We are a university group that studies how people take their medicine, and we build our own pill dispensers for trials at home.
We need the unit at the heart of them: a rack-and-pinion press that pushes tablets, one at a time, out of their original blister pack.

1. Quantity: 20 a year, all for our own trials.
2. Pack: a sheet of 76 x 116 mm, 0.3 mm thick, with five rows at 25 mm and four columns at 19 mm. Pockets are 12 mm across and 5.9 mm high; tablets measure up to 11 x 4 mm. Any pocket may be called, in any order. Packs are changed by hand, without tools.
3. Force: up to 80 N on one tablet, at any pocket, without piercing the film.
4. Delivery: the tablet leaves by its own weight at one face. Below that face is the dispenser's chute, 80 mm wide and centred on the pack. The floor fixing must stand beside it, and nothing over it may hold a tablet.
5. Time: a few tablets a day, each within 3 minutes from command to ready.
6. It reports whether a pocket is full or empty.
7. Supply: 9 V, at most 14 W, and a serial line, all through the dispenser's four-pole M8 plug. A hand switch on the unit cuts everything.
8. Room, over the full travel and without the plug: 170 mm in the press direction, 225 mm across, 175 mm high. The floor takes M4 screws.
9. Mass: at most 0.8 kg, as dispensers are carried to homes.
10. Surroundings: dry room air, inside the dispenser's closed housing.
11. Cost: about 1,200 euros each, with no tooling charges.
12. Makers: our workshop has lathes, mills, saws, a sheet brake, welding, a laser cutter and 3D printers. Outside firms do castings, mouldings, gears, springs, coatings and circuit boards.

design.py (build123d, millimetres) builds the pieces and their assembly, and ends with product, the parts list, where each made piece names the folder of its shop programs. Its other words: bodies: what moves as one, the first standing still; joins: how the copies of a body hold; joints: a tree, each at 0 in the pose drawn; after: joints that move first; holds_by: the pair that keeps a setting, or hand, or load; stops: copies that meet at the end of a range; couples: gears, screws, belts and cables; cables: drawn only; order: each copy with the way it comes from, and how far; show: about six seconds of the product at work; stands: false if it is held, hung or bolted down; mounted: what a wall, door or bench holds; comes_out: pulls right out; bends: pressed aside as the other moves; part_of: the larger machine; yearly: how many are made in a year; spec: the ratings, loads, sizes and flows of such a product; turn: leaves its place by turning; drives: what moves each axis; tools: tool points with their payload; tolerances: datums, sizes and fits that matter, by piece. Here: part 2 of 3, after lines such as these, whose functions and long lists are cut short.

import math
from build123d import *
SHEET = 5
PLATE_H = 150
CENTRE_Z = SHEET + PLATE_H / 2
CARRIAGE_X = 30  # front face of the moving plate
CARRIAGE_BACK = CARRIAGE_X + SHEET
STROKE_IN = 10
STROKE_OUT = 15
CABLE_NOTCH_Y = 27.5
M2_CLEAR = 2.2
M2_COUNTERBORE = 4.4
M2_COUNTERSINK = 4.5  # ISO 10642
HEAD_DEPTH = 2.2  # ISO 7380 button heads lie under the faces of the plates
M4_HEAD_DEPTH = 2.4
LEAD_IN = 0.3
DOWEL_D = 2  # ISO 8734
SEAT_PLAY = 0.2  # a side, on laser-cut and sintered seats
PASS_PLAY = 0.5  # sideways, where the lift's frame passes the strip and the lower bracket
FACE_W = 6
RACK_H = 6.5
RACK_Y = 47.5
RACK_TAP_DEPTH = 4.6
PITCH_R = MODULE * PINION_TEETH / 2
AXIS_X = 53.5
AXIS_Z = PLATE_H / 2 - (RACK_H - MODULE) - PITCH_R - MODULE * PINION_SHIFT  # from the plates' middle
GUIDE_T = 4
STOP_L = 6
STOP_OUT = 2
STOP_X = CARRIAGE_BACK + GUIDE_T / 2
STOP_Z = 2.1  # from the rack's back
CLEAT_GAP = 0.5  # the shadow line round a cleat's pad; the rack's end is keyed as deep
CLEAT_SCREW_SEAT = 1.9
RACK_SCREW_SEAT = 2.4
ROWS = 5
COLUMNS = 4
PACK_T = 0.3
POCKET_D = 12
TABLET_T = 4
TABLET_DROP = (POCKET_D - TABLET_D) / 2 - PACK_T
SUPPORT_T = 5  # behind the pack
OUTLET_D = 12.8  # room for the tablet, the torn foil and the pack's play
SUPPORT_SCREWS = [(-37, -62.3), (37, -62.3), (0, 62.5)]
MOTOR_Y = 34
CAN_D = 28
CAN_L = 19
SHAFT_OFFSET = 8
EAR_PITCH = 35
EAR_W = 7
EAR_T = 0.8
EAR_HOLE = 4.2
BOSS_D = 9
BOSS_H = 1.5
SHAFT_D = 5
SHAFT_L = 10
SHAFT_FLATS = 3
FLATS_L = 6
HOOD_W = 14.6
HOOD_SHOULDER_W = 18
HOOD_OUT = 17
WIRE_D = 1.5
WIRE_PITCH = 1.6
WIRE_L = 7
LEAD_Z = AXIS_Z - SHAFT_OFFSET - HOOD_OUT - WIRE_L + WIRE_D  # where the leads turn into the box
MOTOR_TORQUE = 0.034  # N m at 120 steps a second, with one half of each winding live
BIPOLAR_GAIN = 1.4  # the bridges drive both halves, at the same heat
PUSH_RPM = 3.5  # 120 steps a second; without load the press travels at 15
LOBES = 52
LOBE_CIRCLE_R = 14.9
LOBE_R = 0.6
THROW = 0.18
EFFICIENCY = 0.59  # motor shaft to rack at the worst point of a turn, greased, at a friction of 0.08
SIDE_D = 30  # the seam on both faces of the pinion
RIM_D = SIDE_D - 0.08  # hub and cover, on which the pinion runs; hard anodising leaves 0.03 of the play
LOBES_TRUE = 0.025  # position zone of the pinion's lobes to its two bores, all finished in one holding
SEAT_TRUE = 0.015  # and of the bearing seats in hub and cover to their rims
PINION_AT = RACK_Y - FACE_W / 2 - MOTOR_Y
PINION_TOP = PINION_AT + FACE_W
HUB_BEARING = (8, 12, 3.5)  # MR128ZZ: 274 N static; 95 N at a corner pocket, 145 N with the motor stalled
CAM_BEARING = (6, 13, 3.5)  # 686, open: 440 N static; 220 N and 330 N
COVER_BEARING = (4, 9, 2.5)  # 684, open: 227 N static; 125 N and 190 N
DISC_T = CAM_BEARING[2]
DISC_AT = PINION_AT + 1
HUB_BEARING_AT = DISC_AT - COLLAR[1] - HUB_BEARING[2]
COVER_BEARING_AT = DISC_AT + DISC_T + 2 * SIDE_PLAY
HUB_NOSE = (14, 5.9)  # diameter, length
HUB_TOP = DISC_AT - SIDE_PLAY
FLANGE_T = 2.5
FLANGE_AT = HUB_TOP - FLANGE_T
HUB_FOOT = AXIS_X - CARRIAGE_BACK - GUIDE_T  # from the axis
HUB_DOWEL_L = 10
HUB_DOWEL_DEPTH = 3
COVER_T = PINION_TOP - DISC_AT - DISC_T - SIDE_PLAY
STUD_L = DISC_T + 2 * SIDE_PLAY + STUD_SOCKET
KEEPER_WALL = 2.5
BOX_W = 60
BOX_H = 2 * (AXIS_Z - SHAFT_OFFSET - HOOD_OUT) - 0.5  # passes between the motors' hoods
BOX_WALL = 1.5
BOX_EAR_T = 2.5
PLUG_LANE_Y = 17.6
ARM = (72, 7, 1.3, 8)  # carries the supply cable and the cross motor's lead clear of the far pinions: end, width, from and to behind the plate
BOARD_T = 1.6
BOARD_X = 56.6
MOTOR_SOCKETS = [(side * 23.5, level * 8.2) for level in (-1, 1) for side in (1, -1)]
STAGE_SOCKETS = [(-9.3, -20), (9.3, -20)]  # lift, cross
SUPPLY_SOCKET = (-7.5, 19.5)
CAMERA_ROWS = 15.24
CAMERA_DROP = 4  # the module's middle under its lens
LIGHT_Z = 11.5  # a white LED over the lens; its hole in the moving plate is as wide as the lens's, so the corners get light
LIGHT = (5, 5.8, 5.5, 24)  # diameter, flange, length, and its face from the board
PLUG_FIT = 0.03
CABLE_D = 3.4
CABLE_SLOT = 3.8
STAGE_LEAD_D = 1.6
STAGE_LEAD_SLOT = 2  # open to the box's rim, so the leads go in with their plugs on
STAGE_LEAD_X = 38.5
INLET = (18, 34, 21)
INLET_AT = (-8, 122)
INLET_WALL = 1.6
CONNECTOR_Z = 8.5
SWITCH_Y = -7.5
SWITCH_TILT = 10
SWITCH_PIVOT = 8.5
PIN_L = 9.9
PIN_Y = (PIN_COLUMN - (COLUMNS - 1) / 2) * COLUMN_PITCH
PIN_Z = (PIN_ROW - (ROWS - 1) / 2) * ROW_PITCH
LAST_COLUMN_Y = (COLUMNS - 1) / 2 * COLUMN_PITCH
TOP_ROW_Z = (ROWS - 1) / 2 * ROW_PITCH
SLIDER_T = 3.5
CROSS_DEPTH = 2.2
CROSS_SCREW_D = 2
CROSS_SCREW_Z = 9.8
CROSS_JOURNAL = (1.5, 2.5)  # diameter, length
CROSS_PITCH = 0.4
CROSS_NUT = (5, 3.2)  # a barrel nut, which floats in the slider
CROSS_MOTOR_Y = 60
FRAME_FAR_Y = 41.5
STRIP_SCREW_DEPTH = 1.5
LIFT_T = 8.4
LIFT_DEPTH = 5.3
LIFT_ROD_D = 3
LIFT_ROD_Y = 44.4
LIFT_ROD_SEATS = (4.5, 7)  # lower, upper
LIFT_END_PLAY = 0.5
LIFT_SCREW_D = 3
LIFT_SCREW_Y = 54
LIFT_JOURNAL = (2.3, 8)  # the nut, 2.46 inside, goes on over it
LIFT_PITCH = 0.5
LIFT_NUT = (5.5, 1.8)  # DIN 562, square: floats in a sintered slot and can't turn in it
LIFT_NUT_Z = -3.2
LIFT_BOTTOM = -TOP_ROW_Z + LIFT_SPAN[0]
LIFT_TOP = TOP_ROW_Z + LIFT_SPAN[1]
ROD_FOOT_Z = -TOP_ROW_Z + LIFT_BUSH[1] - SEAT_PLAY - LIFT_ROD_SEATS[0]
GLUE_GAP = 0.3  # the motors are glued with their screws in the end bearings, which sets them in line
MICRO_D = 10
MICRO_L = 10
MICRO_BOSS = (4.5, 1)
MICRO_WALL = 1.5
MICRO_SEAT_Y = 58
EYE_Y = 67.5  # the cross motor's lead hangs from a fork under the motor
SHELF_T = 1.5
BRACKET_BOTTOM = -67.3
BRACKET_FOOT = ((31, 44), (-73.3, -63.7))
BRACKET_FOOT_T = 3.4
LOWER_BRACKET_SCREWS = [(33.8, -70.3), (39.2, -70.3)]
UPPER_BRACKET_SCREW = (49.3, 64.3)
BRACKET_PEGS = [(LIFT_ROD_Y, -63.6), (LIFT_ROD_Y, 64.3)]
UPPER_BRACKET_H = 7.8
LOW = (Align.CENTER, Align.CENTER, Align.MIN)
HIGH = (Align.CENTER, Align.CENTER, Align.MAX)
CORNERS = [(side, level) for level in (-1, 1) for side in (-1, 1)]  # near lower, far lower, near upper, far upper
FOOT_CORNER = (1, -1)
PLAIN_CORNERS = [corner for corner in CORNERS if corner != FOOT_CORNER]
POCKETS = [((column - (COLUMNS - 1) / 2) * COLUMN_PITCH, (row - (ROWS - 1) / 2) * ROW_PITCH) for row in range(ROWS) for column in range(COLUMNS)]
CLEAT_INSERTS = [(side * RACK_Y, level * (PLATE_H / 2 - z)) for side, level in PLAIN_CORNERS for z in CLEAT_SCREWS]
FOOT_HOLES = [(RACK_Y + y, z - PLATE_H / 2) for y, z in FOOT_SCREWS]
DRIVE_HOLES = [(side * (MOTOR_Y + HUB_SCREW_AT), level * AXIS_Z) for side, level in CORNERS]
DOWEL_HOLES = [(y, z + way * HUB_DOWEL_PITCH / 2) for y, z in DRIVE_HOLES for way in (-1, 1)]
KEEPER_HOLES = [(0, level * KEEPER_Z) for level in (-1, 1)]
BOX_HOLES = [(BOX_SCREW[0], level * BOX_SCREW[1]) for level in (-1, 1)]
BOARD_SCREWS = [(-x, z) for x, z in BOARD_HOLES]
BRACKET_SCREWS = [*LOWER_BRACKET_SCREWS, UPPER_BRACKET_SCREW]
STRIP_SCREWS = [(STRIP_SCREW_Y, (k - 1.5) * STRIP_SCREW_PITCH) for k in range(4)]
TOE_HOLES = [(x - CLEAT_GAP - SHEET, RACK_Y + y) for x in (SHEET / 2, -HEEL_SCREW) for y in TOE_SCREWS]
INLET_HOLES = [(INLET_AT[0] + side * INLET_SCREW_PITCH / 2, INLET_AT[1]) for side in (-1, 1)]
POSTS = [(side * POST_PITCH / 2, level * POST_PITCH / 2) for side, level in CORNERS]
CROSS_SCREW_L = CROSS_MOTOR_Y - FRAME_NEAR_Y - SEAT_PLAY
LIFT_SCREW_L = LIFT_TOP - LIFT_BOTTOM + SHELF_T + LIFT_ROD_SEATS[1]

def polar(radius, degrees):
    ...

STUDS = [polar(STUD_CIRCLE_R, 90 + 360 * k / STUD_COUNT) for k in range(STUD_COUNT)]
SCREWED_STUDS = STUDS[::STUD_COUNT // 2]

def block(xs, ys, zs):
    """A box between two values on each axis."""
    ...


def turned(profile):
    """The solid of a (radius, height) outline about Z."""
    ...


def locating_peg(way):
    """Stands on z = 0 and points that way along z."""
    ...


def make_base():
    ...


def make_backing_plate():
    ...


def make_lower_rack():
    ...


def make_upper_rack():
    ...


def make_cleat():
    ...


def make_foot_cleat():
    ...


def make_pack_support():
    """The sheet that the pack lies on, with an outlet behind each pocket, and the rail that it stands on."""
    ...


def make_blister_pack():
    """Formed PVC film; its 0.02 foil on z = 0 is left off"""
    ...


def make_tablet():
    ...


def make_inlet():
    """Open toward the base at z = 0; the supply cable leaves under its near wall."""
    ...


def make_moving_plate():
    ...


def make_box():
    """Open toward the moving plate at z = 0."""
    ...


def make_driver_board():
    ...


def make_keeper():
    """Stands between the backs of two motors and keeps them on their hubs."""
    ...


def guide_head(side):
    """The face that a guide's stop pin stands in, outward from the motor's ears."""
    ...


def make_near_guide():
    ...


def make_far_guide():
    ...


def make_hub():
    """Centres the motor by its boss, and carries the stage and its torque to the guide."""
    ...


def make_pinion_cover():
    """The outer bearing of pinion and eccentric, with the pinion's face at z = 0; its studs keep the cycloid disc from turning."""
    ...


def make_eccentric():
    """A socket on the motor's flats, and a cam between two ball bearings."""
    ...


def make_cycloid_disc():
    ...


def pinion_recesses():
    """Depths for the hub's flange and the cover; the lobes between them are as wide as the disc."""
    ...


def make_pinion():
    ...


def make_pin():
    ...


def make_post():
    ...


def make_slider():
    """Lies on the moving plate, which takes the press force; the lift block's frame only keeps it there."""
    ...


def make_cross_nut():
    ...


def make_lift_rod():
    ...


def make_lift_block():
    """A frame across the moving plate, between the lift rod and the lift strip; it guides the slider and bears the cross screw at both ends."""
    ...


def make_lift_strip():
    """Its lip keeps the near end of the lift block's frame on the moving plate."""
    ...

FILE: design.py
def make_lower_bracket():
    """Holds the lift motor and the foot of the lift rod; its top is the lift's lower stop."""
    shelf, half, seat = LIFT_BOTTOM - SHELF_T, MICRO_D / 2 + MICRO_WALL, ROD_FOOT_Z + LIFT_ROD_SEATS[0]
    with BuildPart() as bracket:
        add(block(*BRACKET_FOOT, (-BRACKET_FOOT_T, 0)))
        add(block((FRAME_FAR_Y + PASS_PLAY, LIFT_SCREW_Y), (BRACKET_BOTTOM, seat), (-LIFT_T, 0)))
        add(block((LIFT_SCREW_Y - half, LIFT_SCREW_Y + half), (BRACKET_BOTTOM, LIFT_BOTTOM), (-LIFT_T, 0)))
        with Locations(Location((LIFT_SCREW_Y, shelf, -LIFT_DEPTH), (90, 0, 0))):
            Cylinder((MICRO_D + GLUE_GAP) / 2, MICRO_L, align=LOW, mode=Mode.SUBTRACT)
            Cylinder(MICRO_BOSS[0] / 2 + SEAT_PLAY, SHELF_T, align=HIGH, mode=Mode.SUBTRACT)
        add(block((LIFT_SCREW_Y - 3, LIFT_SCREW_Y + 3), (BRACKET_BOTTOM, shelf), (-LIFT_DEPTH, 0)), mode=Mode.SUBTRACT)  # open toward the plate
        add(block((BRACKET_FOOT[0][0], LIFT_SCREW_Y), (BRACKET_BOTTOM, BRACKET_BOTTOM + STAGE_LEAD_SLOT), (-STAGE_LEAD_SLOT, 0)), mode=Mode.SUBTRACT)  # keeps the lead off rack and rail
        with Locations(Location((LIFT_ROD_Y, seat, -LIFT_DEPTH), (90, 0, 0))):
            Cylinder((LIFT_ROD_D + SEAT_PLAY) / 2, LIFT_ROD_SEATS[0], align=LOW, mode=Mode.SUBTRACT)
        with Locations(*LOWER_BRACKET_SCREWS):
            Hole(M2_CLEAR / 2)
        with Locations(BRACKET_PEGS[0]):
            add(locating_peg(1))
    return bracket.part


def make_upper_bracket():
    """Holds the upper ends of rod and screw, and is the lift's upper stop; the cross screw passes behind it."""
    top, near = LIFT_TOP + UPPER_BRACKET_H, FRAME_FAR_Y + SEAT_PLAY
    with BuildPart() as bracket:
        with BuildSketch(Plane.YZ.offset(near)):
            behind, over = -CROSS_DEPTH - CROSS_SCREW_D, TOP_ROW_Z + CROSS_SCREW_Z + CROSS_SCREW_D / 2 + 0.5
            Polygon((LIFT_TOP, behind), (LIFT_TOP, -LIFT_T), (top, -LIFT_T), (top + 2, -LIFT_DEPTH - 1), (top + 2, 0), (over, 0), (over, behind), align=None)
        extrude(amount=MICRO_SEAT_Y - 1 - near)
        for y, d in ((LIFT_ROD_Y, LIFT_ROD_D), (LIFT_SCREW_Y, LIFT_JOURNAL[0])):
            with Locations(Location((y, LIFT_TOP, -LIFT_DEPTH), (-90, 0, 0))):
                Cylinder((d + SEAT_PLAY) / 2, LIFT_ROD_SEATS[1] + LIFT_END_PLAY, align=LOW, mode=Mode.SUBTRACT)
        with Locations(Location((*UPPER_BRACKET_SCREW, -LIFT_T), (180, 0, 0))):
            CounterBoreHole(M2_CLEAR / 2, M2_COUNTERBORE / 2, LIFT_T - BRACKET_FOOT_T)
        with Locations(BRACKET_PEGS[1]):
            add(locating_peg(1))
    return bracket.part


# Bought parts


def make_motor():
    with BuildPart() as motor:
        with Locations((0, -SHAFT_OFFSET)):
            Cylinder(CAN_D / 2, CAN_L, align=HIGH)
        fillet(motor.edges().group_by(Axis.Z)[0], 0.5)
        with BuildSketch(Plane.XY.offset(-CAN_L)):
            with Locations((0, -SHAFT_OFFSET)):
                Circle(CAN_D / 2 - 0.9)
                Circle(CAN_D / 2 - 1.9, mode=Mode.SUBTRACT)
        extrude(amount=1.5, mode=Mode.SUBTRACT)  # seam of the back plate
        with BuildSketch():
            with Locations((0, -SHAFT_OFFSET)):
                SlotCenterToCenter(EAR_PITCH, EAR_W)
                with GridLocations(EAR_PITCH, 0, 2, 1):
                    Circle(EAR_HOLE / 2, mode=Mode.SUBTRACT)
        extrude(amount=-EAR_T)
        hood = -SHAFT_OFFSET - HOOD_OUT
        add(block((-HOOD_W / 2, HOOD_W / 2), (hood, -SHAFT_OFFSET), (-CAN_L + 1.5, -0.5)))
        add(block((-HOOD_SHOULDER_W / 2, HOOD_SHOULDER_W / 2), (hood + 1.2, -SHAFT_OFFSET), (-CAN_L + 1.5, -5)))
        chamfer(motor.edges().group_by(Axis.Y)[0], 0.6)
        Cylinder(BOSS_D / 2, BOSS_H, align=LOW)
        Cylinder(SHAFT_D / 2 + 0.05, 12, mode=Mode.SUBTRACT)
    return motor.part


def make_motor_leads():
    hood = -SHAFT_OFFSET - HOOD_OUT
    with BuildPart() as leads:
        with BuildSketch(Plane.XZ.offset(-hood)):
            with Locations((0, BOX_W / 2 + WIRE_D / 2 + 0.05 - MOTOR_Y)):
                with GridLocations(WIRE_PITCH, 0, 5, 1):
                    Circle(WIRE_D / 2)
                Rectangle(4 * WIRE_PITCH, WIRE_D / 4)
        extrude(amount=WIRE_L)
    return leads.part


def make_motor_shaft():
    with BuildPart() as shaft:
        with Locations((0, 0, SHAFT_L)):
            Cylinder(SHAFT_D / 2, SHAFT_L + 5.5, align=HIGH)
            with GridLocations(0, SHAFT_FLATS + SHAFT_D, 1, 2):
                Box(SHAFT_D, SHAFT_D, FLATS_L, align=HIGH, mode=Mode.SUBTRACT)
    return shaft.part


def make_micro_stepper(shaft):
    with BuildPart() as motor:
        Cylinder(MICRO_D / 2, MICRO_L, align=HIGH)
        chamfer(motor.edges().filter_by(GeomType.CIRCLE), LEAD_IN)
        Cylinder(MICRO_BOSS[0] / 2, MICRO_BOSS[1], align=LOW)
        Cylinder(shaft / 2 + 0.03, 2 * MICRO_L - 3, mode=Mode.SUBTRACT)
    return motor.part


def make_lead_screw(d, length, journal):
    """Its free end is turned down to a journal."""
    with BuildPart() as screw:
        with Locations((0, 0, length - journal[1])):
            Cylinder(d / 2, length - journal[1] + MICRO_L - 2, align=HIGH)
            Cylinder(journal[0] / 2, journal[1], align=LOW)
        chamfer(screw.edges().group_by(Axis.Z)[-1], 0.2)
    return screw.part


def make_ring(inner, outer, width):
    with BuildPart() as ring:
        Cylinder(outer / 2, width, align=LOW)
        Hole(inner / 2)
    return ring.part


def make_bearing_rings(bore, outside, width):
    split = (bore + outside) / 2
    return make_ring(bore, split, width), make_ring(split + 0.1, outside, width)


def make_insert(d, length):
    with BuildPart() as insert:
        Cylinder((d + 1) / 2, length, align=HIGH)
        Hole(d / 2)
    return insert.part


def make_screw(d, length, head, head_h, key):
    with BuildPart() as screw:
        Cylinder(head / 2, head_h, align=LOW)
        chamfer(screw.edges().group_by(Axis.Z)[-1], 0.1 * d)
        Cylinder(d / 2, length, align=HIGH)
        with BuildSketch(Plane.XY.offset(head_h)):
            RegularPolygon(key / 2, 6, major_radius=False)
        extrude(amount=-0.55 * head_h, mode=Mode.SUBTRACT)
    return screw.part


def make_button_screw(d, length):
    """ISO 7380."""
    head, head_h, key = 1.9 * d, 0.55 * d, {3: 2, 4: 2.5}[d]
    with BuildPart() as screw:
        Cylinder(head / 2, head_h, align=LOW)
        fillet(screw.edges().group_by(Axis.Z)[-1], 0.8 * head_h)
        Cylinder(d / 2, length, align=HIGH)
        with BuildSketch(Plane.XY.offset(head_h)):
            RegularPolygon(key / 2, 6, major_radius=False)
        extrude(amount=-0.65 * head_h, mode=Mode.SUBTRACT)
    return screw.part


def make_countersunk_screw(length):
    """ISO 10642 M2."""
    head = M2_COUNTERSINK / 2
    with BuildPart() as screw:
        add(turned([(0, 0), (head, 0), (1, 1 - head), (1, -length), (0, -length)]))
        with BuildSketch():
            RegularPolygon(1.3 / 2, 6, major_radius=False)
        extrude(amount=-0.8, mode=Mode.SUBTRACT)
    return screw.part


def make_dowel(length):
    with BuildPart() as pin:
        Cylinder(DOWEL_D / 2, length, align=LOW)
        chamfer(pin.edges().filter_by(GeomType.CIRCLE), 0.15)
    return pin.part


def make_socket(length, depth, height):
    """A shrouded JST header with its key slot; its pins are left off"""
    with BuildPart() as socket:
        Box(length, depth, height, align=LOW)
        with Locations((0, 0, 1.5)):
            Box(length - 1.2, depth - 1.2, height, align=LOW, mode=Mode.SUBTRACT)
            with Locations((0, depth / 2)):
                Box(depth / 2, 2, height, align=LOW, mode=Mode.SUBTRACT)
    return socket.part


def make_plug(length, depth, mated):
    with BuildPart() as plug:
        with Locations((0, 0, 1.5)):
            Box(length - 1.2 + PLUG_FIT, depth - 1.2, mated - 1.5, align=LOW)
            with Locations((0, depth / 2 - 0.5)):
                Box(depth / 2 - 0.2, 1, mated - 1.5, align=LOW)
    return plug.part


def make_camera_socket():
    with BuildPart() as socket:
        Box(2.54, 7 * 2.54, 8.5, align=LOW)
        with Locations((0, 0, 8.5)), GridLocations(0, 2.54, 1, 7):
            Box(0.6, 0.64, 6, align=HIGH, mode=Mode.SUBTRACT)
    return socket.part


def make_camera():
    """XIAO ESP32-S3 Sense on its headers, with the lens on the z axis; z = 0 is the sockets' top."""
    with BuildPart() as camera:
        with Locations((0, -CAMERA_DROP)):
            with GridLocations(CAMERA_ROWS, 0, 2, 1):
                Box(2.54, 7 * 2.54, 2.5, align=LOW)
            with GridLocations(CAMERA_ROWS, 2.54, 2, 7):
                Box(0.64, 0.64, 5.5, align=HIGH)
            for z, size in ((2.5, (17.8, 21, 1.2)), (3.7, (12, 14, 2.3)), (6, (17.8, 16, 1))):
                with Locations((0, 0, z)):
                    Box(*size, align=LOW)
        with Locations((0, 0, 7)):
            Box(8.5, 8.5, 4, align=LOW)
            Cylinder(4, 8.5, align=LOW)
    return camera.part


def make_pack_light():
    """Flat-topped LED on a spacer, which stands on the board at z = 0."""
    d, flange, length, face = LIGHT
    with BuildPart() as light:
        Cylinder(d / 2, face, align=LOW)
        with Locations((0, 0, face - length)):
            Cylinder(flange / 2, 1, align=LOW)
    return light.part


def make_connector():
    """M8 panel socket, fitted from behind; its flange seats behind the wall at z = 0."""
    with BuildPart() as connector:
        add(turned([(0, -7), (5, -7), (5, -2), (6.5, -2), (6.5, 0), (5, 0), (5, 8), (4, 8), (4, 1), (2.7, 1), (2.7, 7.5), (0, 7.5)]))
        with PolarLocations(1.75, 4, 45):
            with Locations((0, 0, -7)):
                Cylinder(0.7, 3, align=HIGH)
            with Locations((0, 0, 7.5)):
                Cylinder(0.5, 6, align=HIGH, mode=Mode.SUBTRACT)
    return connector.part


def make_nut(d, across, height, sides=6):
    with BuildPart() as nut:
        with BuildSketch():
            RegularPolygon(across / 2, sides, major_radius=False, rotation=90 + 180 / sides)
            Circle(d / 2, mode=Mode.SUBTRACT)
        extrude(amount=height)
    return nut.part


def make_switch():
    """Miniature toggle switch; its case seats behind the wall at z = 0."""
    with BuildPart() as switch:
        Box(13.2, 7.9, 9.7, align=HIGH)
        Cylinder(3, 9, align=LOW)
        with Locations((-4.7, 0, -9.7), (0, 0, -9.7)):
            Box(0.8, 2, 4.2, align=HIGH)
        with Locations((0, 0, SWITCH_PIVOT - 2.2)):
            Cylinder(2.2, 4, align=LOW, mode=Mode.SUBTRACT)
    return switch.part


def make_switch_lever():
    with BuildPart() as lever:
        with Locations(Location((0, 0, SWITCH_PIVOT), (0, -SWITCH_TILT, 0))):
            Sphere(2.15)
            Cone(1, 1.3, 9, align=LOW)
    return lever.part


# Places


def across(x, y=0, z=0):
    """For pieces drawn flat on a plate: their x runs along Y, their y up, their z along X."""
    return Location(Plane(origin=(x, y, CENTRE_Z + z), x_dir=(0, 1, 0), z_dir=(1, 0, 0)))


def along(point, way, x_dir=None):
    return Location(Plane(origin=point, x_dir=x_dir, z_dir=way))


def facing(x, spots, way=-1):
    """For screws and inserts whose heads look along X."""
    return [along((x, y, CENTRE_Z + z), (way, 0, 0)) for y, z in spots]


def rack_place(side, level):
    return Location((0, side * RACK_Y, CENTRE_Z + level * PLATE_H / 2), (90 + 90 * level, 0, 0))


def cleat_place(side, level):
    return across(-CLEAT_GAP - SHEET, side * RACK_Y, level * PLATE_H / 2) * Rot(0, 0, 90 + 90 * level)


def drive_place(side, level):
    return along((AXIS_X, side * MOTOR_Y, CENTRE_Z + level * AXIS_Z), (0, side, 0), (-side * level, 0, 0))


def guide_place(side, level):
    return along((STOP_X - side * level * GUIDE_T / 2, side * MOTOR_Y, CENTRE_Z + level * AXIS_Z), (side * level, 0, 0), (0, side, 0))


DRIVES = [drive_place(*corner) for corner in CORNERS]
BOARD = along((BOARD_X, 0, CENTRE_Z), (-1, 0, 0), (0, -1, 0))
BOARD_TOP = BOARD * Pos(0, 0, BOARD_T)
SLIDER_FACE = CARRIAGE_X - SLIDER_T
CROSS_Z = PIN_Z + CROSS_SCREW_Z
CROSS_AXIS = along((CARRIAGE_X - CROSS_DEPTH, CROSS_MOTOR_Y, CENTRE_Z + CROSS_Z), (0, -1, 0))
LIFT_AXIS = Pos(CARRIAGE_X - LIFT_DEPTH, LIFT_SCREW_Y, CENTRE_Z + LIFT_BOTTOM - SHELF_T)
ON_INLET = Pos(*INLET_AT, SHEET)
CONNECTOR = ON_INLET * along((0, INLET[1] / 2 - INLET_WALL, CONNECTOR_Z), (0, 1, 0), (1, 0, 0))
SWITCH = ON_INLET * along((0, SWITCH_Y, INLET[2] - INLET_WALL), (0, 0, 1), (0, -1, 0))
XH5, XH4, PH4 = (14.9, 5.75), (12.4, 5.75), (9.9, 4.5)  # JST sockets: length, depth
XH_PITCH, XH_H, XH_MATED = 2.5, 7, 9.8
PH_PITCH, PH_H, PH_MATED = 2, 6, 8

if __name__ == "__main__":
    lower_rack, upper_rack, plain_cleat, keeper = make_lower_rack(), make_upper_rack(), make_cleat(), make_keeper()
    near_guide, far_guide, stop_pin, hub_dowel = make_near_guide(), make_far_guide(), make_dowel(STOP_L), make_dowel(HUB_DOWEL_L)
    motor, leads, shaft = make_motor(), make_motor_leads(), make_motor_shaft()
    hub, cover, eccentric, disc, pinion = make_hub(), make_pinion_cover(), make_eccentric(), make_cycloid_disc(), make_pinion()
    hub_inner, hub_outer = make_bearing_rings(*HUB_BEARING)
    cam_inner, cam_outer = make_bearing_rings(*CAM_BEARING)
    cover_inner, cover_outer = make_bearing_rings(*COVER_BEARING)
    hub_bearings, cams, cover_bearings = ([place * Pos(x, 0, z) for place in DRIVES] for x, z in ((0, HUB_BEARING_AT), (THROW, DISC_AT), (0, COVER_BEARING_AT)))
    tablet, post, m3_insert, m2_insert = make_tablet(), make_post(), make_insert(3, 4), make_insert(2, 3)
    short_button, base_screw, foot_screw, drive_screw = make_button_screw(3, 6), make_button_screw(3, 8), make_button_screw(3, 10), make_button_screw(4, 12)
    cleat_screw, rack_screw = make_screw(3, 6, 5.5, 3, 2.5), make_screw(2.5, 6, 4.5, 2.5, 2)
    hub_screw, bracket_screw, strip_screw = make_screw(2, 5, 3.8, 2, 1.5), make_screw(2, 6, 3.8, 2, 1.5), make_countersunk_screw(5)
    motor_socket, motor_plug, stage_socket, stage_plug, camera_socket = make_socket(*XH5, XH_H), make_plug(*XH5, XH_MATED), make_socket(*PH4, PH_H), make_plug(*PH4, PH_MATED), make_camera_socket()
    motor_sockets = [BOARD_TOP * Location(spot, math.copysign(90, -spot[0])) for spot in MOTOR_SOCKETS]
    assembly = Compound(children=[
        Location() * make_base(),  # Base-1
        across(0) * make_backing_plate(),  # Backing plate-1
        *[rack_place(side, -1) * lower_rack for side in (-1, 1)],  # Lower rack
        *[rack_place(side, 1) * upper_rack for side in (-1, 1)],  # Upper rack
        *[cleat_place(*corner) * plain_cleat for corner in PLAIN_CORNERS],  # Cleat
        cleat_place(*FOOT_CORNER) * make_foot_cleat(),  # Foot cleat-1
        *[place * rack_screw for place in facing(-CLEAT_GAP - RACK_SCREW_SEAT, [(side * RACK_Y, level * (PLATE_H - RACK_H) / 2) for side, level in CORNERS])],  # Rack screw
        *[place * cleat_screw for place in facing(-CLEAT_GAP - CLEAT_SCREW_SEAT, CLEAT_INSERTS)],  # Cleat screw
        *[place * m3_insert for place in facing(0, CLEAT_INSERTS)],  # Cleat insert
        *[place * foot_screw for place in facing(SHEET, FOOT_HOLES, 1)],  # Foot screw
        *[along((x, y, HEAD_DEPTH), (0, 0, -1)) * base_screw for x, y in TOE_HOLES],  # Base screw
        ON_INLET * make_inlet(),  # Inlet-1
        *[along((x, y, SHEET), (0, 0, -1)) * m3_insert for x, y in INLET_HOLES],  # Inlet insert
        *[along((x, y, HEAD_DEPTH), (0, 0, -1)) * short_button for x, y in INLET_HOLES],  # Inlet screw
        CONNECTOR * make_connector(),  # Connector-1
        CONNECTOR * Pos(0, 0, INLET_WALL) * make_nut(10, 12, 2.5),  # Connector nut-1
        SWITCH * make_switch(),  # Stop switch-1
        SWITCH * make_switch_lever(),  # Stop lever-1
        SWITCH * Pos(0, 0, INLET_WALL) * make_nut(6, 8, 2),  # Switch nut-1
        across(SHEET) * make_pack_support(),  # Pack support-1
        *[place * m3_insert for place in facing(SHEET, SUPPORT_SCREWS)],  # Holder insert
        *[place * short_button for place in facing(HEAD_DEPTH, SUPPORT_SCREWS)],  # Holder screw
        across(SHEET + SUPPORT_T) * make_blister_pack(),  # Blister pack-1
        *[across(SHEET + SUPPORT_T + PACK_T, y, z - TABLET_DROP) * tablet for y, z in POCKETS],  # Tablet
        across(CARRIAGE_X) * make_moving_plate(),  # Moving plate-1
        *[guide_place(-1, level) * near_guide for level in (-1, 1)],  # Near guide
        *[guide_place(1, level) * far_guide for level in (-1, 1)],  # Far guide
        *[along((STOP_X, side * (MOTOR_Y + guide_head(side)) - STOP_OUT, CENTRE_Z + level * (PLATE_H / 2 - STOP_Z)), (0, 1, 0)) * stop_pin for side, level in CORNERS],  # Stop pin
        *[place * hub_dowel for place in facing(AXIS_X - HUB_FOOT + HUB_DOWEL_DEPTH, DOWEL_HOLES)],  # Hub dowel
        *[place * drive_screw for place in facing(CARRIAGE_X + M4_HEAD_DEPTH, DRIVE_HOLES)],  # Drive screw
        *[across(CARRIAGE_BACK, y, z) * keeper for y, z in KEEPER_HOLES],  # Keeper
        *[place * m3_insert for place in facing(CARRIAGE_BACK, KEEPER_HOLES + BOX_HOLES, 1)],  # Carriage insert
        *[place * short_button for place in facing(CARRIAGE_BACK + KEEPER_WALL, KEEPER_HOLES, 1) + facing(CARRIAGE_BACK + BOX_EAR_T, BOX_HOLES, 1)],  # Carriage screw
        *[DRIVES[k] * motor for k in (0, 2, 3)],  # Motor
        DRIVES[1] * motor,  # Blue motor-1
        *[place * leads for place in DRIVES],  # Motor leads
        *[place * shaft for place in DRIVES],  # Motor shaft
        *[place * Rot(0, 0, 90 + 90 * side * level) * hub for place, (side, level) in zip(DRIVES, CORNERS)],  # Hub
        *[place * hub_inner for place in hub_bearings],  # Hub bearing inner ring
        *[place * hub_outer for place in hub_bearings],  # Hub bearing outer ring
        *[place * eccentric for place in DRIVES],  # Eccentric
        *[place * cam_inner for place in cams],  # Cam bearing inner ring
        *[place * cam_outer for place in cams],  # Cam bearing outer ring
        *[place * disc for place in cams],  # Cycloid disc
        *[place * Pos(0, 0, PINION_AT) * pinion for place in DRIVES],  # Pinion
        *[place * Pos(0, 0, PINION_TOP) * cover for place in DRIVES],  # Pinion cover
        *[place * cover_inner for place in cover_bearings],  # Cover bearing inner ring
        *[place * cover_outer for place in cover_bearings],  # Cover bearing outer ring
        *[place * Location((x, y, FLANGE_AT), (180, 0, 0)) * hub_screw for place in DRIVES for x, y in SCREWED_STUDS],  # Hub screw
        across(CARRIAGE_BACK) * make_box(),  # Box-1
        *[place * m3_insert for place in facing(BOARD_X, BOARD_SCREWS)],  # Box insert
        BOARD * make_driver_board(),  # Driver board-1
        *[place * short_button for place in facing(BOARD_X - BOARD_T, BOARD_SCREWS)],  # Board screw
        *[place * motor_socket for place in motor_sockets],  # Motor socket
        *[place * motor_plug for place in motor_sockets],  # Motor plug
        *[BOARD_TOP * Pos(spot) * stage_socket for spot in STAGE_SOCKETS],  # Selector socket
        *[BOARD_TOP * Pos(spot) * stage_plug for spot in STAGE_SOCKETS],  # Selector plug
        BOARD_TOP * Pos(SUPPLY_SOCKET) * make_socket(*XH4, XH_H),  # Supply socket-1
        BOARD_TOP * Pos(SUPPLY_SOCKET) * make_plug(*XH4, XH_MATED),  # Supply plug-1
        *[BOARD_TOP * Pos(side * CAMERA_ROWS / 2, -CAMERA_DROP) * camera_socket for side in (-1, 1)],  # Camera socket
        BOARD_TOP * Pos(0, 0, 8.5) * make_camera(),  # Camera-1
        BOARD_TOP * Pos(0, LIGHT_Z) * make_pack_light(),  # Pack light-1
        across(CARRIAGE_X) * make_lower_bracket(),  # Lower bracket-1
        across(CARRIAGE_X) * make_upper_bracket(),  # Upper bracket-1
        across(CARRIAGE_X) * make_lift_strip(),  # Lift strip-1
        *[place * m2_insert for place in facing(CARRIAGE_X, BRACKET_SCREWS + STRIP_SCREWS)],  # Bracket insert
        *[place * bracket_screw for place in facing(CARRIAGE_X - BRACKET_FOOT_T, BRACKET_SCREWS)],  # Bracket screw
        *[place * strip_screw for place in facing(CARRIAGE_X - STRIP_SCREW_DEPTH, STRIP_SCREWS)],  # Strip screw
        Pos(CARRIAGE_X - LIFT_DEPTH, LIFT_ROD_Y, CENTRE_Z + ROD_FOOT_Z) * make_lift_rod(),  # Lift rod-1
        LIFT_AXIS * make_micro_stepper(LIFT_SCREW_D),  # Lift motor-1
        LIFT_AXIS * make_lead_screw(LIFT_SCREW_D, LIFT_SCREW_L, LIFT_JOURNAL),  # Lift screw-1
        across(CARRIAGE_X, 0, PIN_Z) * make_lift_block(),  # Lift block-1
        Pos(CARRIAGE_X - LIFT_DEPTH, LIFT_SCREW_Y, CENTRE_Z + PIN_Z + LIFT_NUT_Z + SEAT_PLAY) * make_nut(LIFT_SCREW_D, *LIFT_NUT, sides=4),  # Lift nut-1
        CROSS_AXIS * make_micro_stepper(CROSS_SCREW_D),  # Cross motor-1
        CROSS_AXIS * make_lead_screw(CROSS_SCREW_D, CROSS_SCREW_L, CROSS_JOURNAL),  # Cross screw-1
        across(CARRIAGE_X - CROSS_DEPTH, PIN_Y, CROSS_Z) * make_cross_nut(),  # Cross nut-1
        across(CARRIAGE_X, PIN_Y, PIN_Z) * make_slider(),  # Slider-1
        across(SLIDER_FACE, PIN_Y, PIN_Z) * make_pin(),  # Pin-1
        *[across(SLIDER_FACE, PIN_Y + y, PIN_Z + z) * post for y, z in POSTS],  # Post
    ])


def copies(name, *numbers):
    return [f"{name}-{n}" for n in numbers]


def every(name, count):
    return copies(name, *range(1, count + 1))


def made(name, material, finish, **more):
    return {name: {"folder": name.lower().replace(" ", "_"), "material": material, "finish": finish, **more}}


def bought(name, sold_as, material, finish, grams, **more):
    return {name: {"bought": sold_as, "material": material, "finish": finish, "grams": grams, **more}}


def thread(male, d, pitch, start, end):
    return {"male": male, "d": d, "pitch": pitch, "from": start, "to": end}


def at(place, *point):
    return list((place * Pos(*point)).position)


GREY = "#8e8c84 plastic"
METAL_GREY = "#8e8c84 anodised"
TUMBLED = "#8e8c84 matt stainless steel"
STEPPER = "28BYJ-48 geared stepper motor 5 V 0.2 A, 1:64, 0.034 N m"
LIFT_STEPPER = "10 mm stepper motor 5 V 0.2 A with M3 lead screw"
CROSS_STEPPER = "10 mm stepper motor 5 V 0.2 A with M2 lead screw"
TOGGLE = "miniature toggle switch MTS-101, 3 A"
M8_SOCKET = "circular connector M8 A, 4 pins, panel, rear mount, 30 V, 3 A"
BEARINGS = {"Hub": ("ball bearing MR128ZZ 8 x 12 x 3.5", 1), "Cam": ("ball bearing 686 open 6 x 13 x 3.5", 1.9), "Cover": ("ball bearing 684 open 4 x 9 x 2.5", 0.6)}
NAMES = ["near lower", "far lower", "near upper", "far upper"]
MOTORS = ["Motor-1", "Blue motor-1", "Motor-2", "Motor-3"]
GUIDES = ["Near guide-1", "Far guide-1", "Near guide-2", "Far guide-2"]
SEATED_DOWELS = copies("Hub dowel", 1, 3, 6, 8)  # of each pair, the one nearer its rack
RACKS = every("Lower rack", 2) + every("Upper rack", 2)
UNITS = list(enumerate(NAMES, 1))
PRESSED_TABLET = f"Tablet-{POCKETS.index((PIN_Y, PIN_Z)) + 1}"
SHAFT_TORQUE = MOTOR_TORQUE * BIPOLAR_GAIN
RACK_FORCE = 1000 * SHAFT_TORQUE * LOBES * EFFICIENCY / PITCH_R
PUSH_SPEED = 2 * math.pi * PITCH_R * PUSH_RPM / 60 / LOBES
PILL_FORCE = 80
CORNER_SHARE = (1 + LAST_COLUMN_Y / RACK_Y) * (1 + TOP_ROW_Z / (AXIS_Z + PITCH_R)) / 4  # of a corner pocket's force, at the nearest rack: the plates twist freely
PIN_TIP = [SLIDER_FACE - PIN_L, PIN_Y, CENTRE_Z + PIN_Z]
TABLET_X = SHEET + SUPPORT_T + PACK_T

TABLET_PUSH = TABLET_X + TABLET_T + PACK_T - PIN_TIP[0] + STROKE_IN
TABLET_TOPPLE = 110
PLUG_X, STAGE_PLUG_X = (BOARD_X - BOARD_T - mated for mated in (XH_MATED, PH_MATED))
CABLE_X = CARRIAGE_BACK + ARM[3] - BOX_WALL - CABLE_SLOT / 2
CROSS_LEAD_X = CABLE_X - (CABLE_D + STAGE_LEAD_D) / 2
LIFT_LEAD_Z = BRACKET_BOTTOM + STAGE_LEAD_SLOT / 2
LIFT_LEAD_Y = -STAGE_SOCKETS[0][0]
FRONT, BACK, UP, DOWN, NEAR, FAR = [-1, 0, 0], [1, 0, 0], [0, 0, 1], [0, 0, -1], [0, -1, 0], [0, 1, 0]


def put(items, way=None, travel=30):
    return {"put": items, "from": way, "travel": travel} if way else {"put": items}


def cable(d, finish, points, cores=1):
    """Points are (body, x, y, height over the plates' middle, heading)."""
    return {"d": d, "cores": cores, "finish": finish, "through": [[body, [x, y, CENTRE_Z + z], way] for body, x, y, z, way in points]}


def by_inlet(x, y, z, way):
    """A cable's point, from the middle of the inlet's underside."""
    return "frame", INLET_AT[0] + x, INLET_AT[1] + y, SHEET + z - CENTRE_Z, way


def motor_cable(side, level, core):
    """One of a motor's five leads, counted from the middle one, from the box wall to its plug."""
    inward, x, z = [0, -side, 0], AXIS_X + core * WIRE_PITCH, level * LEAD_Z
    socket_y, socket_z = (abs(v) for v in MOTOR_SOCKETS[0])
    pin_z = socket_z - core * XH_PITCH
    return cable(1, "#241d12 plastic", [
        ("carriage", x, side * (BOX_W / 2 + 0.1), z, inward),
        ("carriage", x, side * (BOX_W / 2 - BOX_WALL + 0.5), z, inward),
        ("carriage", PLUG_X - 0.5, side * (socket_y - core), z, FRONT),
        ("carriage", PLUG_X - 6 - core, side * (socket_y - core / 2), level * (LEAD_Z + pin_z) / 2, [0, 0, -level]),
        ("carriage", PLUG_X, side * socket_y, level * pin_z, BACK)])


def rings(bearing, n):
    return [f"{bearing} bearing inner ring-{n}", f"{bearing} bearing outer ring-{n}"]


def drive_steps(n):
    """One motor with its hub, guide, cycloid stage, pinion and rack, built on the bench."""
    out, inward = [0, CORNERS[n - 1][0], 0], [0, -CORNERS[n - 1][0], 0]
    return {"group": f"drive {n}", "steps": [
        {"group": f"guide {n}", "steps": [put([GUIDES[n - 1]]), put([f"Stop pin-{n}"], out)]},
        {"group": f"disc {n}", "steps": [put([f"Cycloid disc-{n}"]), put(rings("Cam", n), out)]},
        {"group": f"cover {n}", "steps": [put([f"Pinion cover-{n}"]), put(rings("Cover", n), inward)]},
        put([f"Hub-{n}"]),
        put(copies("Hub dowel", 2 * n - 1, 2 * n), FRONT),
        put([f"@guide {n}"], FRONT),
        put(rings("Hub", n), out),
        put([f"Eccentric-{n}"], out),
        put([f"Pinion-{n}"], out),
        put([f"@disc {n}"], out),
        put([f"@cover {n}"], out),
        put(copies("Hub screw", 2 * n - 1, 2 * n), inward),
        put([MOTORS[n - 1], f"Motor leads-{n}", f"Motor shaft-{n}"], inward, 45),
        put([RACKS[n - 1]], NEAR, 50),
    ]}


def plug_step(n):
    """A motor's plug comes in on its long lead, through the window under the hood, before the box goes on."""
    side, level = CORNERS[n - 1]
    return {"put": [f"Motor plug-{n}"], "path": [[-6, 0, 0], [0, side * (PLUG_LANE_Y - abs(MOTOR_SOCKETS[0][0])), 0], [6, 0, 0], [0, 0, 35 * level]]}


product = {
    "name": "Rack and pinion blister press",
    "yearly": 20,
    "part_of": "pill dispenser",
    "stands": False,
    "mounted": ["Base-1"],
    "pieces": {
        **made("Base", "acrylic", GREY),
        **made("Backing plate", "acrylic", GREY),
        **made("Moving plate", "acrylic", GREY),
        **made("Lower rack", "aluminium 7075-T6", METAL_GREY, threads=[thread(False, 2.5, 0.45, [-CLEAT_GAP, 0, RACK_H / 2], [RACK_TAP_DEPTH - CLEAT_GAP, 0, RACK_H / 2])]),
        **made("Upper rack", "aluminium 7075-T6", METAL_GREY, threads=[thread(False, 2.5, 0.45, [-CLEAT_GAP, 0, RACK_H / 2], [RACK_TAP_DEPTH - CLEAT_GAP, 0, RACK_H / 2])]),
        **made("Cleat", "aluminium 6061-T6", METAL_GREY),
        **made("Foot cleat", "aluminium 6061-T6", METAL_GREY),
        **made("Pack support", "PA12", GREY),
        **made("Inlet", "PA12", GREY),
        **made("Near guide", "aluminium 6061-T6", METAL_GREY),
        **made("Far guide", "aluminium 6061-T6", METAL_GREY),
        **made("Keeper", "PA12", GREY),
        **made("Hub", "aluminium 7075-T6", METAL_GREY),
        **made("Pinion cover", "aluminium 7075-T6", METAL_GREY),
        **made("Eccentric", "alloy steel 42CrMo4", "steel"),
        **made("Cycloid disc", "phenolic laminate", "#7a4a21 plastic"),
        **made("Pinion", "aluminium 7075-T6", METAL_GREY),
        **made("Box", "PA12", GREY),
        **made("Driver board", "FR4", "green plastic"),
        **made("Lower bracket", "PA12", GREY),
        **made("Upper bracket", "PA12", GREY),
        **made("Lift block", "PA12", GREY),
        **made("Lift strip", "PA12", GREY),
        **made("Lift rod", "spring steel", "blackened steel"),
        **made("Slider", "acetal (POM)", GREY),
        **made("Cross nut", "brass C360", "brass", threads=[thread(False, CROSS_SCREW_D, CROSS_PITCH, [-CROSS_NUT[0] / 2, 0, 0], [CROSS_NUT[0] / 2, 0, 0])]),
        **made("Pin", "stainless steel 303", TUMBLED),
        **made("Post", "stainless steel 303", TUMBLED),
        **bought("Blister pack", "blister pack of 20, PVC film and foil", "PVC", GREY, 5, prop=True, flexible=True),
        **bought("Tablet", "tablet 11 x 4", "lactose", "white plastic", 0.45, prop=True),
        **bought("Motor", STEPPER, "zinc steel", "#c9ab6b paint", 33),
        **bought("Blue motor", STEPPER, "zinc steel", "#6680b3 paint", 33),
        **bought("Motor leads", STEPPER, "copper wire, pvc insulation", "#241d12 plastic", 0.5),
        **bought("Motor shaft", STEPPER, "brass", "brass", 2),
        **{f"{place} bearing {ring} ring": {"bought": sold_as, "material": "steel", "finish": "steel", "grams": share * grams}
           for place, (sold_as, grams) in BEARINGS.items() for ring, share in (("inner", 0.4), ("outer", 0.6))},
        **bought("Stop pin", "hardened dowel pin 2 m6 x 6, steel, ISO 8734", "hardened steel, 60 HRC", "ground steel", 0.15),
        **bought("Hub dowel", "hardened dowel pin 2 m6 x 10, steel, ISO 8734", "hardened steel, 60 HRC", "ground steel", 0.25),
        **bought("Lift motor", LIFT_STEPPER, "steel", "steel", 4),
        **bought("Lift screw", LIFT_STEPPER, "stainless steel", "stainless steel", 5.5, threads=[thread(True, LIFT_SCREW_D, LIFT_PITCH, [0, 0, SHELF_T - 0.5], [0, 0, LIFT_SCREW_L - LIFT_JOURNAL[1]])]),
        **bought("Lift nut", "brass square nut M3, DIN 562", "brass", "brass", 0.4, threads=[thread(False, LIFT_SCREW_D, LIFT_PITCH, [0, 0, 0], [0, 0, LIFT_NUT[1]])]),
        **bought("Cross motor", CROSS_STEPPER, "steel", "steel", 4),
        **bought("Cross screw", CROSS_STEPPER, "stainless steel", "stainless steel", 2, threads=[thread(True, CROSS_SCREW_D, CROSS_PITCH, [0, 0, 3], [0, 0, CROSS_SCREW_L - CROSS_JOURNAL[1]])]),
        **bought("Motor socket", "JST B5B-XH-A header, 3 A", "PA66", "white plastic", 0.5),
        **bought("Motor plug", "JST XHP-5 plug, 3 A", "PA66", "white plastic", 0.4),
        **bought("Selector socket", "JST B4B-PH-K header, 2 A", "PA66", "white plastic", 0.25),
        **bought("Selector plug", "JST PHR-4 plug, 2 A", "PA66", "white plastic", 0.15),
        **bought("Supply socket", "JST B4B-XH-A header, 3 A", "PA66", "white plastic", 0.4),
        **bought("Supply plug", "JST XHP-4 plug, 3 A", "PA66", "white plastic", 0.3),
        **bought("Camera socket", "socket strip 1 x 7, 2.54 pitch, surface mount", "brass contacts in PA66", "black plastic", 0.6),
        **bought("Camera", "XIAO ESP32-S3 Sense camera module 5 V 0.35 A, 160 degree lens", "FR4", "black plastic", 6),
        **bought("Pack light", "white LED 5 mm, flat top, 120 degrees, 1 cd, 0.02 A, on an LED spacer", "epoxy on PA66", "white plastic", 0.6),
        **bought("Stop switch", TOGGLE, "brass", "nickel plated", 3, threads=[thread(True, 6, 0.75, [0, 0, 0.5], [0, 0, 9])]),
        **bought("Stop lever", TOGGLE, "brass", "chrome", 0.6),
        **bought("Switch nut", "panel nut M6 x 0.75", "brass", "nickel plated", 0.4, threads=[thread(False, 6, 0.75, [0, 0, 0], [0, 0, 2])]),
        **bought("Connector", M8_SOCKET, "brass, nickel plated", "nickel plated", 5.8, threads=[thread(True, 10, 0.75, [0, 0, 0], [0, 0, 8]), thread(False, 8, 1, [0, 0, 1], [0, 0, 8])]),
        **bought("Connector nut", "panel nut M10 x 0.75", "brass", "nickel plated", 1, threads=[thread(False, 10, 0.75, [0, 0, 0], [0, 0, 2.5])]),
        "Rack screw": {"bought": "ISO4762 M2.5x6"},
        "Cleat screw": {"bought": "ISO4762 M3x6"},
        "Hub screw": {"bought": "ISO4762 M2x5"},  # with thread locker
        "Bracket screw": {"bought": "ISO4762 M2x6"},
        "Strip screw": {"bought": "ISO10642 M2x5"},
        "Bracket insert": {"bought": "INSERT M2x3"},
        "Base screw": {"bought": "ISO7380 M3x8"},
        "Foot screw": {"bought": "ISO7380 M3x10"},
        "Drive screw": {"bought": "ISO7380 M4x12"},
        **{name: {"bought": "ISO7380 M3x6"} for name in ("Holder screw", "Carriage screw", "Board screw", "Inlet screw")},
        **{name: {"bought": "INSERT M3x4"} for name in ("Cleat insert", "Holder insert", "Carriage insert", "Box insert", "Inlet insert")},
    },
    "bodies": {
        "frame": ["Base-1", "Backing plate-1"],
        "carriage": ["Moving plate-1", *GUIDES, *every("Stop pin", 4), *every("Hub dowel", 8), *every("Drive screw", 4), *MOTORS, *every("Motor leads", 4),
                     *every("Keeper", 2), *every("Carriage insert", 4), *every("Carriage screw", 4),
                     *every("Hub", 4), *every("Hub bearing outer ring", 4), *every("Pinion cover", 4), *every("Cover bearing outer ring", 4), *every("Hub screw", 8),
                     "Box-1", *every("Box insert", 2), "Driver board-1", *every("Board screw", 2), *every("Motor socket", 4), *every("Motor plug", 4),
                     *every("Selector socket", 2), *every("Selector plug", 2), "Supply socket-1", "Supply plug-1", *every("Camera socket", 2), "Camera-1", "Pack light-1",
                     "Lower bracket-1", "Upper bracket-1", "Lift strip-1", *every("Bracket insert", 7), *every("Bracket screw", 3), *every("Strip screw", 4), "Lift rod-1", "Lift motor-1"],
        **{f"{name} pinion": [f"Pinion-{n}"] for n, name in UNITS},
        **{f"{name} shaft": [f"Motor shaft-{n}", f"Eccentric-{n}", *(f"{place} bearing inner ring-{n}" for place in BEARINGS)] for n, name in UNITS},
        **{f"{name} disc": [f"Cycloid disc-{n}", f"Cam bearing outer ring-{n}"] for n, name in UNITS},
        "lift": ["Lift block-1", "Lift nut-1", "Cross motor-1"],
        "lift screw": ["Lift screw-1"],
        "slider": ["Slider-1", "Cross nut-1", "Pin-1", *every("Post", 4)],
        "cross screw": ["Cross screw-1"],
        "stop lever": ["Stop lever-1"],
        "tablet": [PRESSED_TABLET],
    },
    "joins": [
        *[[f"Stop pin-{n}", GUIDES[n - 1], "press"] for n, name in UNITS],
        *[[dowel, f"Hub-{n}", "press"] for n, name in UNITS for dowel in copies("Hub dowel", 2 * n - 1, 2 * n)],
        *[[dowel, part, "press"] for dowel, part in zip(SEATED_DOWELS, GUIDES)],
        *[[insert, "Backing plate-1", "press"] for insert in every("Cleat insert", 6)],
        *[[insert, "Pack support-1", "press"] for insert in every("Holder insert", 3)],
        *[[insert, "Inlet-1", "press"] for insert in every("Inlet insert", 2)],
        *[[insert, "Box-1", "press"] for insert in every("Box insert", 2)],
        *[[insert, "Moving plate-1", "press"] for insert in every("Carriage insert", 4) + every("Bracket insert", 7)],
        *[[f"{place} bearing outer ring-{n}", f"{seat}-{n}", "press"] for n, name in UNITS for place, seat in zip(BEARINGS, ("Hub", "Cycloid disc", "Pinion cover"))],
        *[[f"{place} bearing inner ring-{n}", f"Eccentric-{n}", "press"] for n, name in UNITS for place in ("Hub", "Cam")],
        *[[socket, "Driver board-1", "solder"] for socket in every("Motor socket", 4) + every("Selector socket", 2) + every("Camera socket", 2) + ["Supply socket-1"]],
        *[[f"{kind} plug-{k}", f"{kind} socket-{k}", "press"] for kind, count in (("Motor", 4), ("Selector", 2), ("Supply", 1)) for k in range(1, count + 1)],
        *[["Camera-1", socket, "press"] for socket in every("Camera socket", 2)],
        ["Pack light-1", "Driver board-1", "solder"],
        ["Lift motor-1", "Lower bracket-1", "glue"],
        ["Cross motor-1", "Lift block-1", "glue"],
        *[[peg, "Slider-1", "press"] for peg in ["Pin-1", *every("Post", 4)]],
        ["Blister pack-1", "Pack support-1", "rests"],
        # The foil keeps the tablets in their pockets
        *[[tablet, "Blister pack-1", "rests"] for tablet in every("Tablet", ROWS * COLUMNS) if tablet != PRESSED_TABLET],
    ],
    "joints": [
        {"name": "press", "type": "slide", "on": "frame", "moves": "carriage", "at": [CARRIAGE_X, 0, CENTRE_Z], "axis": FRONT, "range": [-STROKE_OUT, STROKE_IN]},
        *[{"name": f"{name} {part}", "type": "hinge", "on": "carriage", "moves": f"{name} {part}", "at": at(DRIVES[n - 1], 0, 0, height), "axis": [0, CORNERS[n - 1][1], 0]}
          for n, name in UNITS for part, height in (("pinion", PINION_AT + FACE_W / 2), ("shaft", 0))],
        *[{"name": f"{name} disc", "type": "hinge", "on": f"{name} shaft", "moves": f"{name} disc", "at": at(DRIVES[n - 1], THROW, 0, DISC_AT + DISC_T / 2), "axis": [0, CORNERS[n - 1][1], 0]} for n, name in UNITS],
        {"name": "lift", "type": "slide", "on": "carriage", "moves": "lift", "at": [CARRIAGE_X - LIFT_DEPTH, LIFT_ROD_Y, CENTRE_Z + PIN_Z], "axis": UP, "range": [-TOP_ROW_Z - PIN_Z, TOP_ROW_Z - PIN_Z]},
        {"name": "lift screw", "type": "hinge", "on": "carriage", "moves": "lift screw", "at": at(LIFT_AXIS, 0, 0, 0), "axis": UP},
        {"name": "cross", "type": "slide", "on": "lift", "moves": "slider", "at": [CARRIAGE_X - CROSS_DEPTH, PIN_Y, CENTRE_Z + PIN_Z], "axis": FAR, "range": [-LAST_COLUMN_Y - PIN_Y, LAST_COLUMN_Y - PIN_Y]},
        {"name": "cross screw", "type": "hinge", "on": "lift", "moves": "cross screw", "at": at(CROSS_AXIS, 0, 0, 0), "axis": FAR},
        {"name": "stop", "type": "hinge", "on": "frame", "moves": "stop lever", "at": at(SWITCH, 0, 0, SWITCH_PIVOT), "axis": BACK, "range": [0, 2 * SWITCH_TILT], "holds_by": ["Stop lever-1", "Stop switch-1"]},
        {"name": "tablet", "type": "turn-slide", "on": "frame", "moves": "tablet", "at": [TABLET_X + TABLET_T / 2, PIN_Y, CENTRE_Z + PIN_Z - POCKET_D], "axis": FRONT, "about": NEAR,
         "range": {"slide": [0, TABLET_PUSH], "turn": [0, TABLET_TOPPLE]}, "after": {"tablet.slide": TABLET_PUSH}, "comes_out": True},
    ],
    "stops": [
        *[{"joint": "press", "at": end, "between": ["Stop pin-1", RACKS[0]]} for end in (STROKE_IN, -STROKE_OUT)],
        {"joint": "lift", "at": -TOP_ROW_Z - PIN_Z, "between": ["Lift block-1", "Lower bracket-1"]},
        {"joint": "lift", "at": TOP_ROW_Z - PIN_Z, "between": ["Lift block-1", "Upper bracket-1"]},
        *[{"joint": "cross", "at": end - PIN_Y, "between": ["Slider-1", "Lift block-1"]} for end in (-LAST_COLUMN_Y, LAST_COLUMN_Y)],
    ],
    "couples": [
        *[{"follows": f"{name} pinion", "drive": "press", "ratio": math.degrees(1 / PITCH_R), "between": [f"Pinion-{n}", RACKS[n - 1]]} for n, name in UNITS],
        *[{"follows": f"{name} shaft", "drive": f"{name} pinion", "ratio": LOBES, "between": [f"Cycloid disc-{n}", f"Pinion-{n}"]} for n, name in UNITS],
        *[{"follows": f"{name} disc", "drive": f"{name} shaft", "ratio": -1, "between": [f"Cycloid disc-{n}", f"Pinion cover-{n}"]} for n, name in UNITS],
        {"follows": "lift screw", "drive": "lift", "ratio": -360 / LIFT_PITCH, "between": ["Lift screw-1", "Lift nut-1"]},
        {"follows": "cross screw", "drive": "cross", "ratio": -360 / CROSS_PITCH, "between": ["Cross screw-1", "Cross nut-1"]},
    ],
    "bends": [["Blister pack-1", "Pin-1"]],  # the pocket is turned inside out and stays so
    "drives": [
        {"joint": "press", "by": ["Motor-1", "Motor shaft-1"], "rated": RACK_FORCE / CORNER_SHARE, "peak": len(MOTORS) * RACK_FORCE, "speed": PUSH_SPEED},
        {"joint": "lift", "by": ["Lift motor-1", "Lift screw-1"], "rated": 1.2, "peak": 1.4, "speed": 20},
        {"joint": "cross", "by": ["Cross motor-1", "Cross screw-1"], "rated": 1.5, "peak": 1.8, "speed": 16},
    ],
    "tolerances": {
        "Pinion": {"general": "ISO 2768-mK", "datums": [[SIDE_D / 2 + 1, 0, FACE_W], [SIDE_D / 2, 0, FACE_W - COVER_T / 2], [SIDE_D / 2, 0, pinion_recesses()[0] / 2]],
                   "features": [{"at": [*polar(LOBE_CIRCLE_R - LOBE_R, 90 * k), FACE_W / 2], "position": LOBES_TRUE} for k in range(4)]},
        "Hub": {"general": "ISO 2768-mK", "datums": [[-HUB_NOSE[0] / 2, 0, 0], [RIM_D / 2, 0, HUB_TOP - FLANGE_T / 2]],
                "features": [{"at": [0, 0, HUB_BEARING_AT + HUB_BEARING[2] / 2], "size": "H7", "position": SEAT_TRUE}]},
        "Pinion cover": {"general": "ISO 2768-mK", "datums": [[*STUDS[1], -COVER_T - STUD_L], [RIM_D / 2, 0, -COVER_T / 2]],
                         "features": [{"at": [0, 0, 0], "size": "H7", "position": SEAT_TRUE}]},
    },
    "tools": [{"on": "Pin-1", "at": PIN_TIP, "payload_kg": 0}],
    "spec": {
        "grams": 600,
        "volts": 9,
        "watts": 14,
        "work": [{"drive": "near lower shaft", "by": "motor", "out": "press", "travel": STROKE_IN + STROKE_OUT, "newtons": PILL_FORCE * CORNER_SHARE, "rated": 1000 * SHAFT_TORQUE}],
        "loads": [{"on": "Pin-1", "newtons": PILL_FORCE, "way": BACK, "at": PIN_TIP},
                  {"on": "Pack support-1", "newtons": PILL_FORCE, "way": FRONT, "at": [SHEET + SUPPORT_T, PIN_Y + OUTLET_D / 2, CENTRE_Z + PIN_Z]},
                  # the thinnest quarter of the rim of the top near outlet
                  {"on": "Pack support-1", "newtons": PILL_FORCE / 4, "way": FRONT, "at": [SHEET + SUPPORT_T, -LAST_COLUMN_Y - OUTLET_D / 2, CENTRE_Z + TOP_ROW_Z]}],
    },
    # The dispenser's four-pole plug brings 9 V, 1.5 A at most, and the serial line for commands, reports and firmware; no radio is used.
    # The stop switch beside the connector cuts the 9 V, and so everything. One four-core cable takes supply and line to an XH socket (3 A) on the driver board.
    # Four press motors: one DRV8833 each, 74 mA in each whole winding, in full steps; five leads to an XH socket, the common one unused. No brakes: the gearing holds.
    # Their windings' centre taps are joined inside, so the bridges don't chop on their own (limit 0.2 A): the controller pulses both of a motor together, at 85%, and the taps stay level.
    # Lift and cross motors: one DRV8833 each, which holds 0.2 A a phase; a four-core lead to a PH socket (2 A).
    # 5 V, 0.5 A from the board's converter for the camera, which has a serial line through its socket strips, and for the 3.3 V, 0.15 A regulator of the ESP32-S3 controller.
    # The pack light takes another 0.02 A of the 5 V through a resistor, and only while all motors stand.
    # Cable and leads are tied to the box's arm and inside box and inlet, and the press motors' spare length is folded into the box; ties and folds are not drawn
    # There are no encoders: each motor is homed gently against its own stop, which squares the carriage, and counts steps from there. The camera sees whether the pocket is empty.
    "cables": [
        *[motor_cable(*corner, core) for corner in CORNERS for core in range(-2, 3)],
        cable(STAGE_LEAD_D, "black rubber", [
            ("carriage", CARRIAGE_X - 1, LIFT_SCREW_Y - 2.6, LIFT_LEAD_Z, NEAR),
            ("carriage", CARRIAGE_X - 1, BRACKET_FOOT[0][0], LIFT_LEAD_Z, NEAR),
            ("carriage", CARRIAGE_X - 0.5, CABLE_NOTCH_Y - 1, -71, [0.7, 0, -0.7]),
            ("carriage", CARRIAGE_BACK + 1, CABLE_NOTCH_Y - 1, -72, BACK),
            ("carriage", 43, 17, -70, NEAR),
            ("carriage", 43, LIFT_LEAD_Y, -60, UP),
            ("carriage", 43, LIFT_LEAD_Y, -43, UP),
            ("carriage", STAGE_LEAD_X, LIFT_LEAD_Y, -BOX_H / 2, UP),
            ("carriage", STAGE_PLUG_X, LIFT_LEAD_Y, STAGE_SOCKETS[0][1], BACK)], cores=4),
        cable(STAGE_LEAD_D, "black rubber", [
            ("lift", CARRIAGE_X - CROSS_DEPTH, EYE_Y, CROSS_Z - MICRO_D / 2, DOWN),
            ("lift", CARRIAGE_X - CROSS_DEPTH, EYE_Y, CROSS_Z - MICRO_D, DOWN),
            ("carriage", CARRIAGE_BACK - 2.5, EYE_Y, -55, BACK),  # a hanging loop of 90, for the 75 that the top row asks
            ("carriage", CROSS_LEAD_X, EYE_Y, -6, UP),
            ("carriage", CROSS_LEAD_X, EYE_Y - 6, 0, NEAR),
            ("carriage", CROSS_LEAD_X, 20, 0, NEAR),
            ("carriage", CROSS_LEAD_X, 12.5, -9, DOWN),
            ("carriage", STAGE_LEAD_X, 0, -17.5, NEAR),
            ("carriage", STAGE_PLUG_X, -STAGE_SOCKETS[1][0], STAGE_SOCKETS[1][1], BACK)], cores=4),
        cable(CABLE_D, "black rubber", [
            by_inlet(0, INLET[1] / 2 - INLET_WALL - 10, CONNECTOR_Z - 1.2, NEAR),
            by_inlet(0, -10, CABLE_SLOT / 2, NEAR),
            by_inlet(0, -INLET[1] / 2, CABLE_SLOT / 2, NEAR),
            by_inlet(15, -30, 3, BACK),
            ("carriage", CABLE_X, 92, -20, UP),  # a slack bow, for the stroke
            ("carriage", CABLE_X, ARM[0], 0, NEAR),
            ("carriage", CABLE_X, 22, 0, NEAR),
            ("carriage", CABLE_X - 1.5, 11.5, 10.5, UP),
            ("carriage", PLUG_X, -SUPPLY_SOCKET[0], SUPPLY_SOCKET[1], BACK)], cores=4),
        # The plus runs from the connector to the switch, and back to the cable's red core
        cable(1, "red plastic", [by_inlet(-1.2, INLET[1] / 2 - INLET_WALL - 10, CONNECTOR_Z + 1.2, NEAR), by_inlet(-1, SWITCH_Y + 5.1, 7, NEAR)]),
        cable(1, "red plastic", [by_inlet(1, SWITCH_Y, 7, BACK), by_inlet(4.5, SWITCH_Y + 5, 7.5, FAR), by_inlet(1.5, INLET[1] / 2 - INLET_WALL - 10, CONNECTOR_Z - 1.2, FAR)]),
    ],
    "order": [
        *[drive_steps(n) for n, name in UNITS],
        {"group": "board", "steps": [
            put(["Driver board-1"]),
            put(every("Motor socket", 4) + every("Selector socket", 2) + every("Camera socket", 2) + ["Supply socket-1", "Pack light-1"], FRONT),
        ]},
        {"group": "box", "steps": [
            put(["Box-1"]), put(every("Box insert", 2), FRONT), put(["@board"], FRONT, 40), put(every("Board screw", 2), FRONT),
            *[plug_step(n) for n, name in UNITS], put(every("Selector plug", 2) + ["Supply plug-1"], FRONT), put(["Camera-1"], FRONT),
        ]},
        {"group": "slider", "steps": [put(["Slider-1"]), put(["Pin-1"], FRONT), put(every("Post", 4), FRONT), put(["Cross nut-1"], FRONT)]},
        {"group": "cross axis", "steps": [
            put(["Lift block-1"]), put(["Lift nut-1"], FRONT), put(["@slider"], BACK), put(["Cross motor-1", "Cross screw-1"], FAR, 115),
        ]},
        {"group": "selector", "steps": [
            put(["Lower bracket-1"]), put(["Lift motor-1", "Lift screw-1"], DOWN, 140), put(["Lift rod-1"], UP),
            put(["@cross axis"], UP, 110), put(["Upper bracket-1"], UP),
        ]},
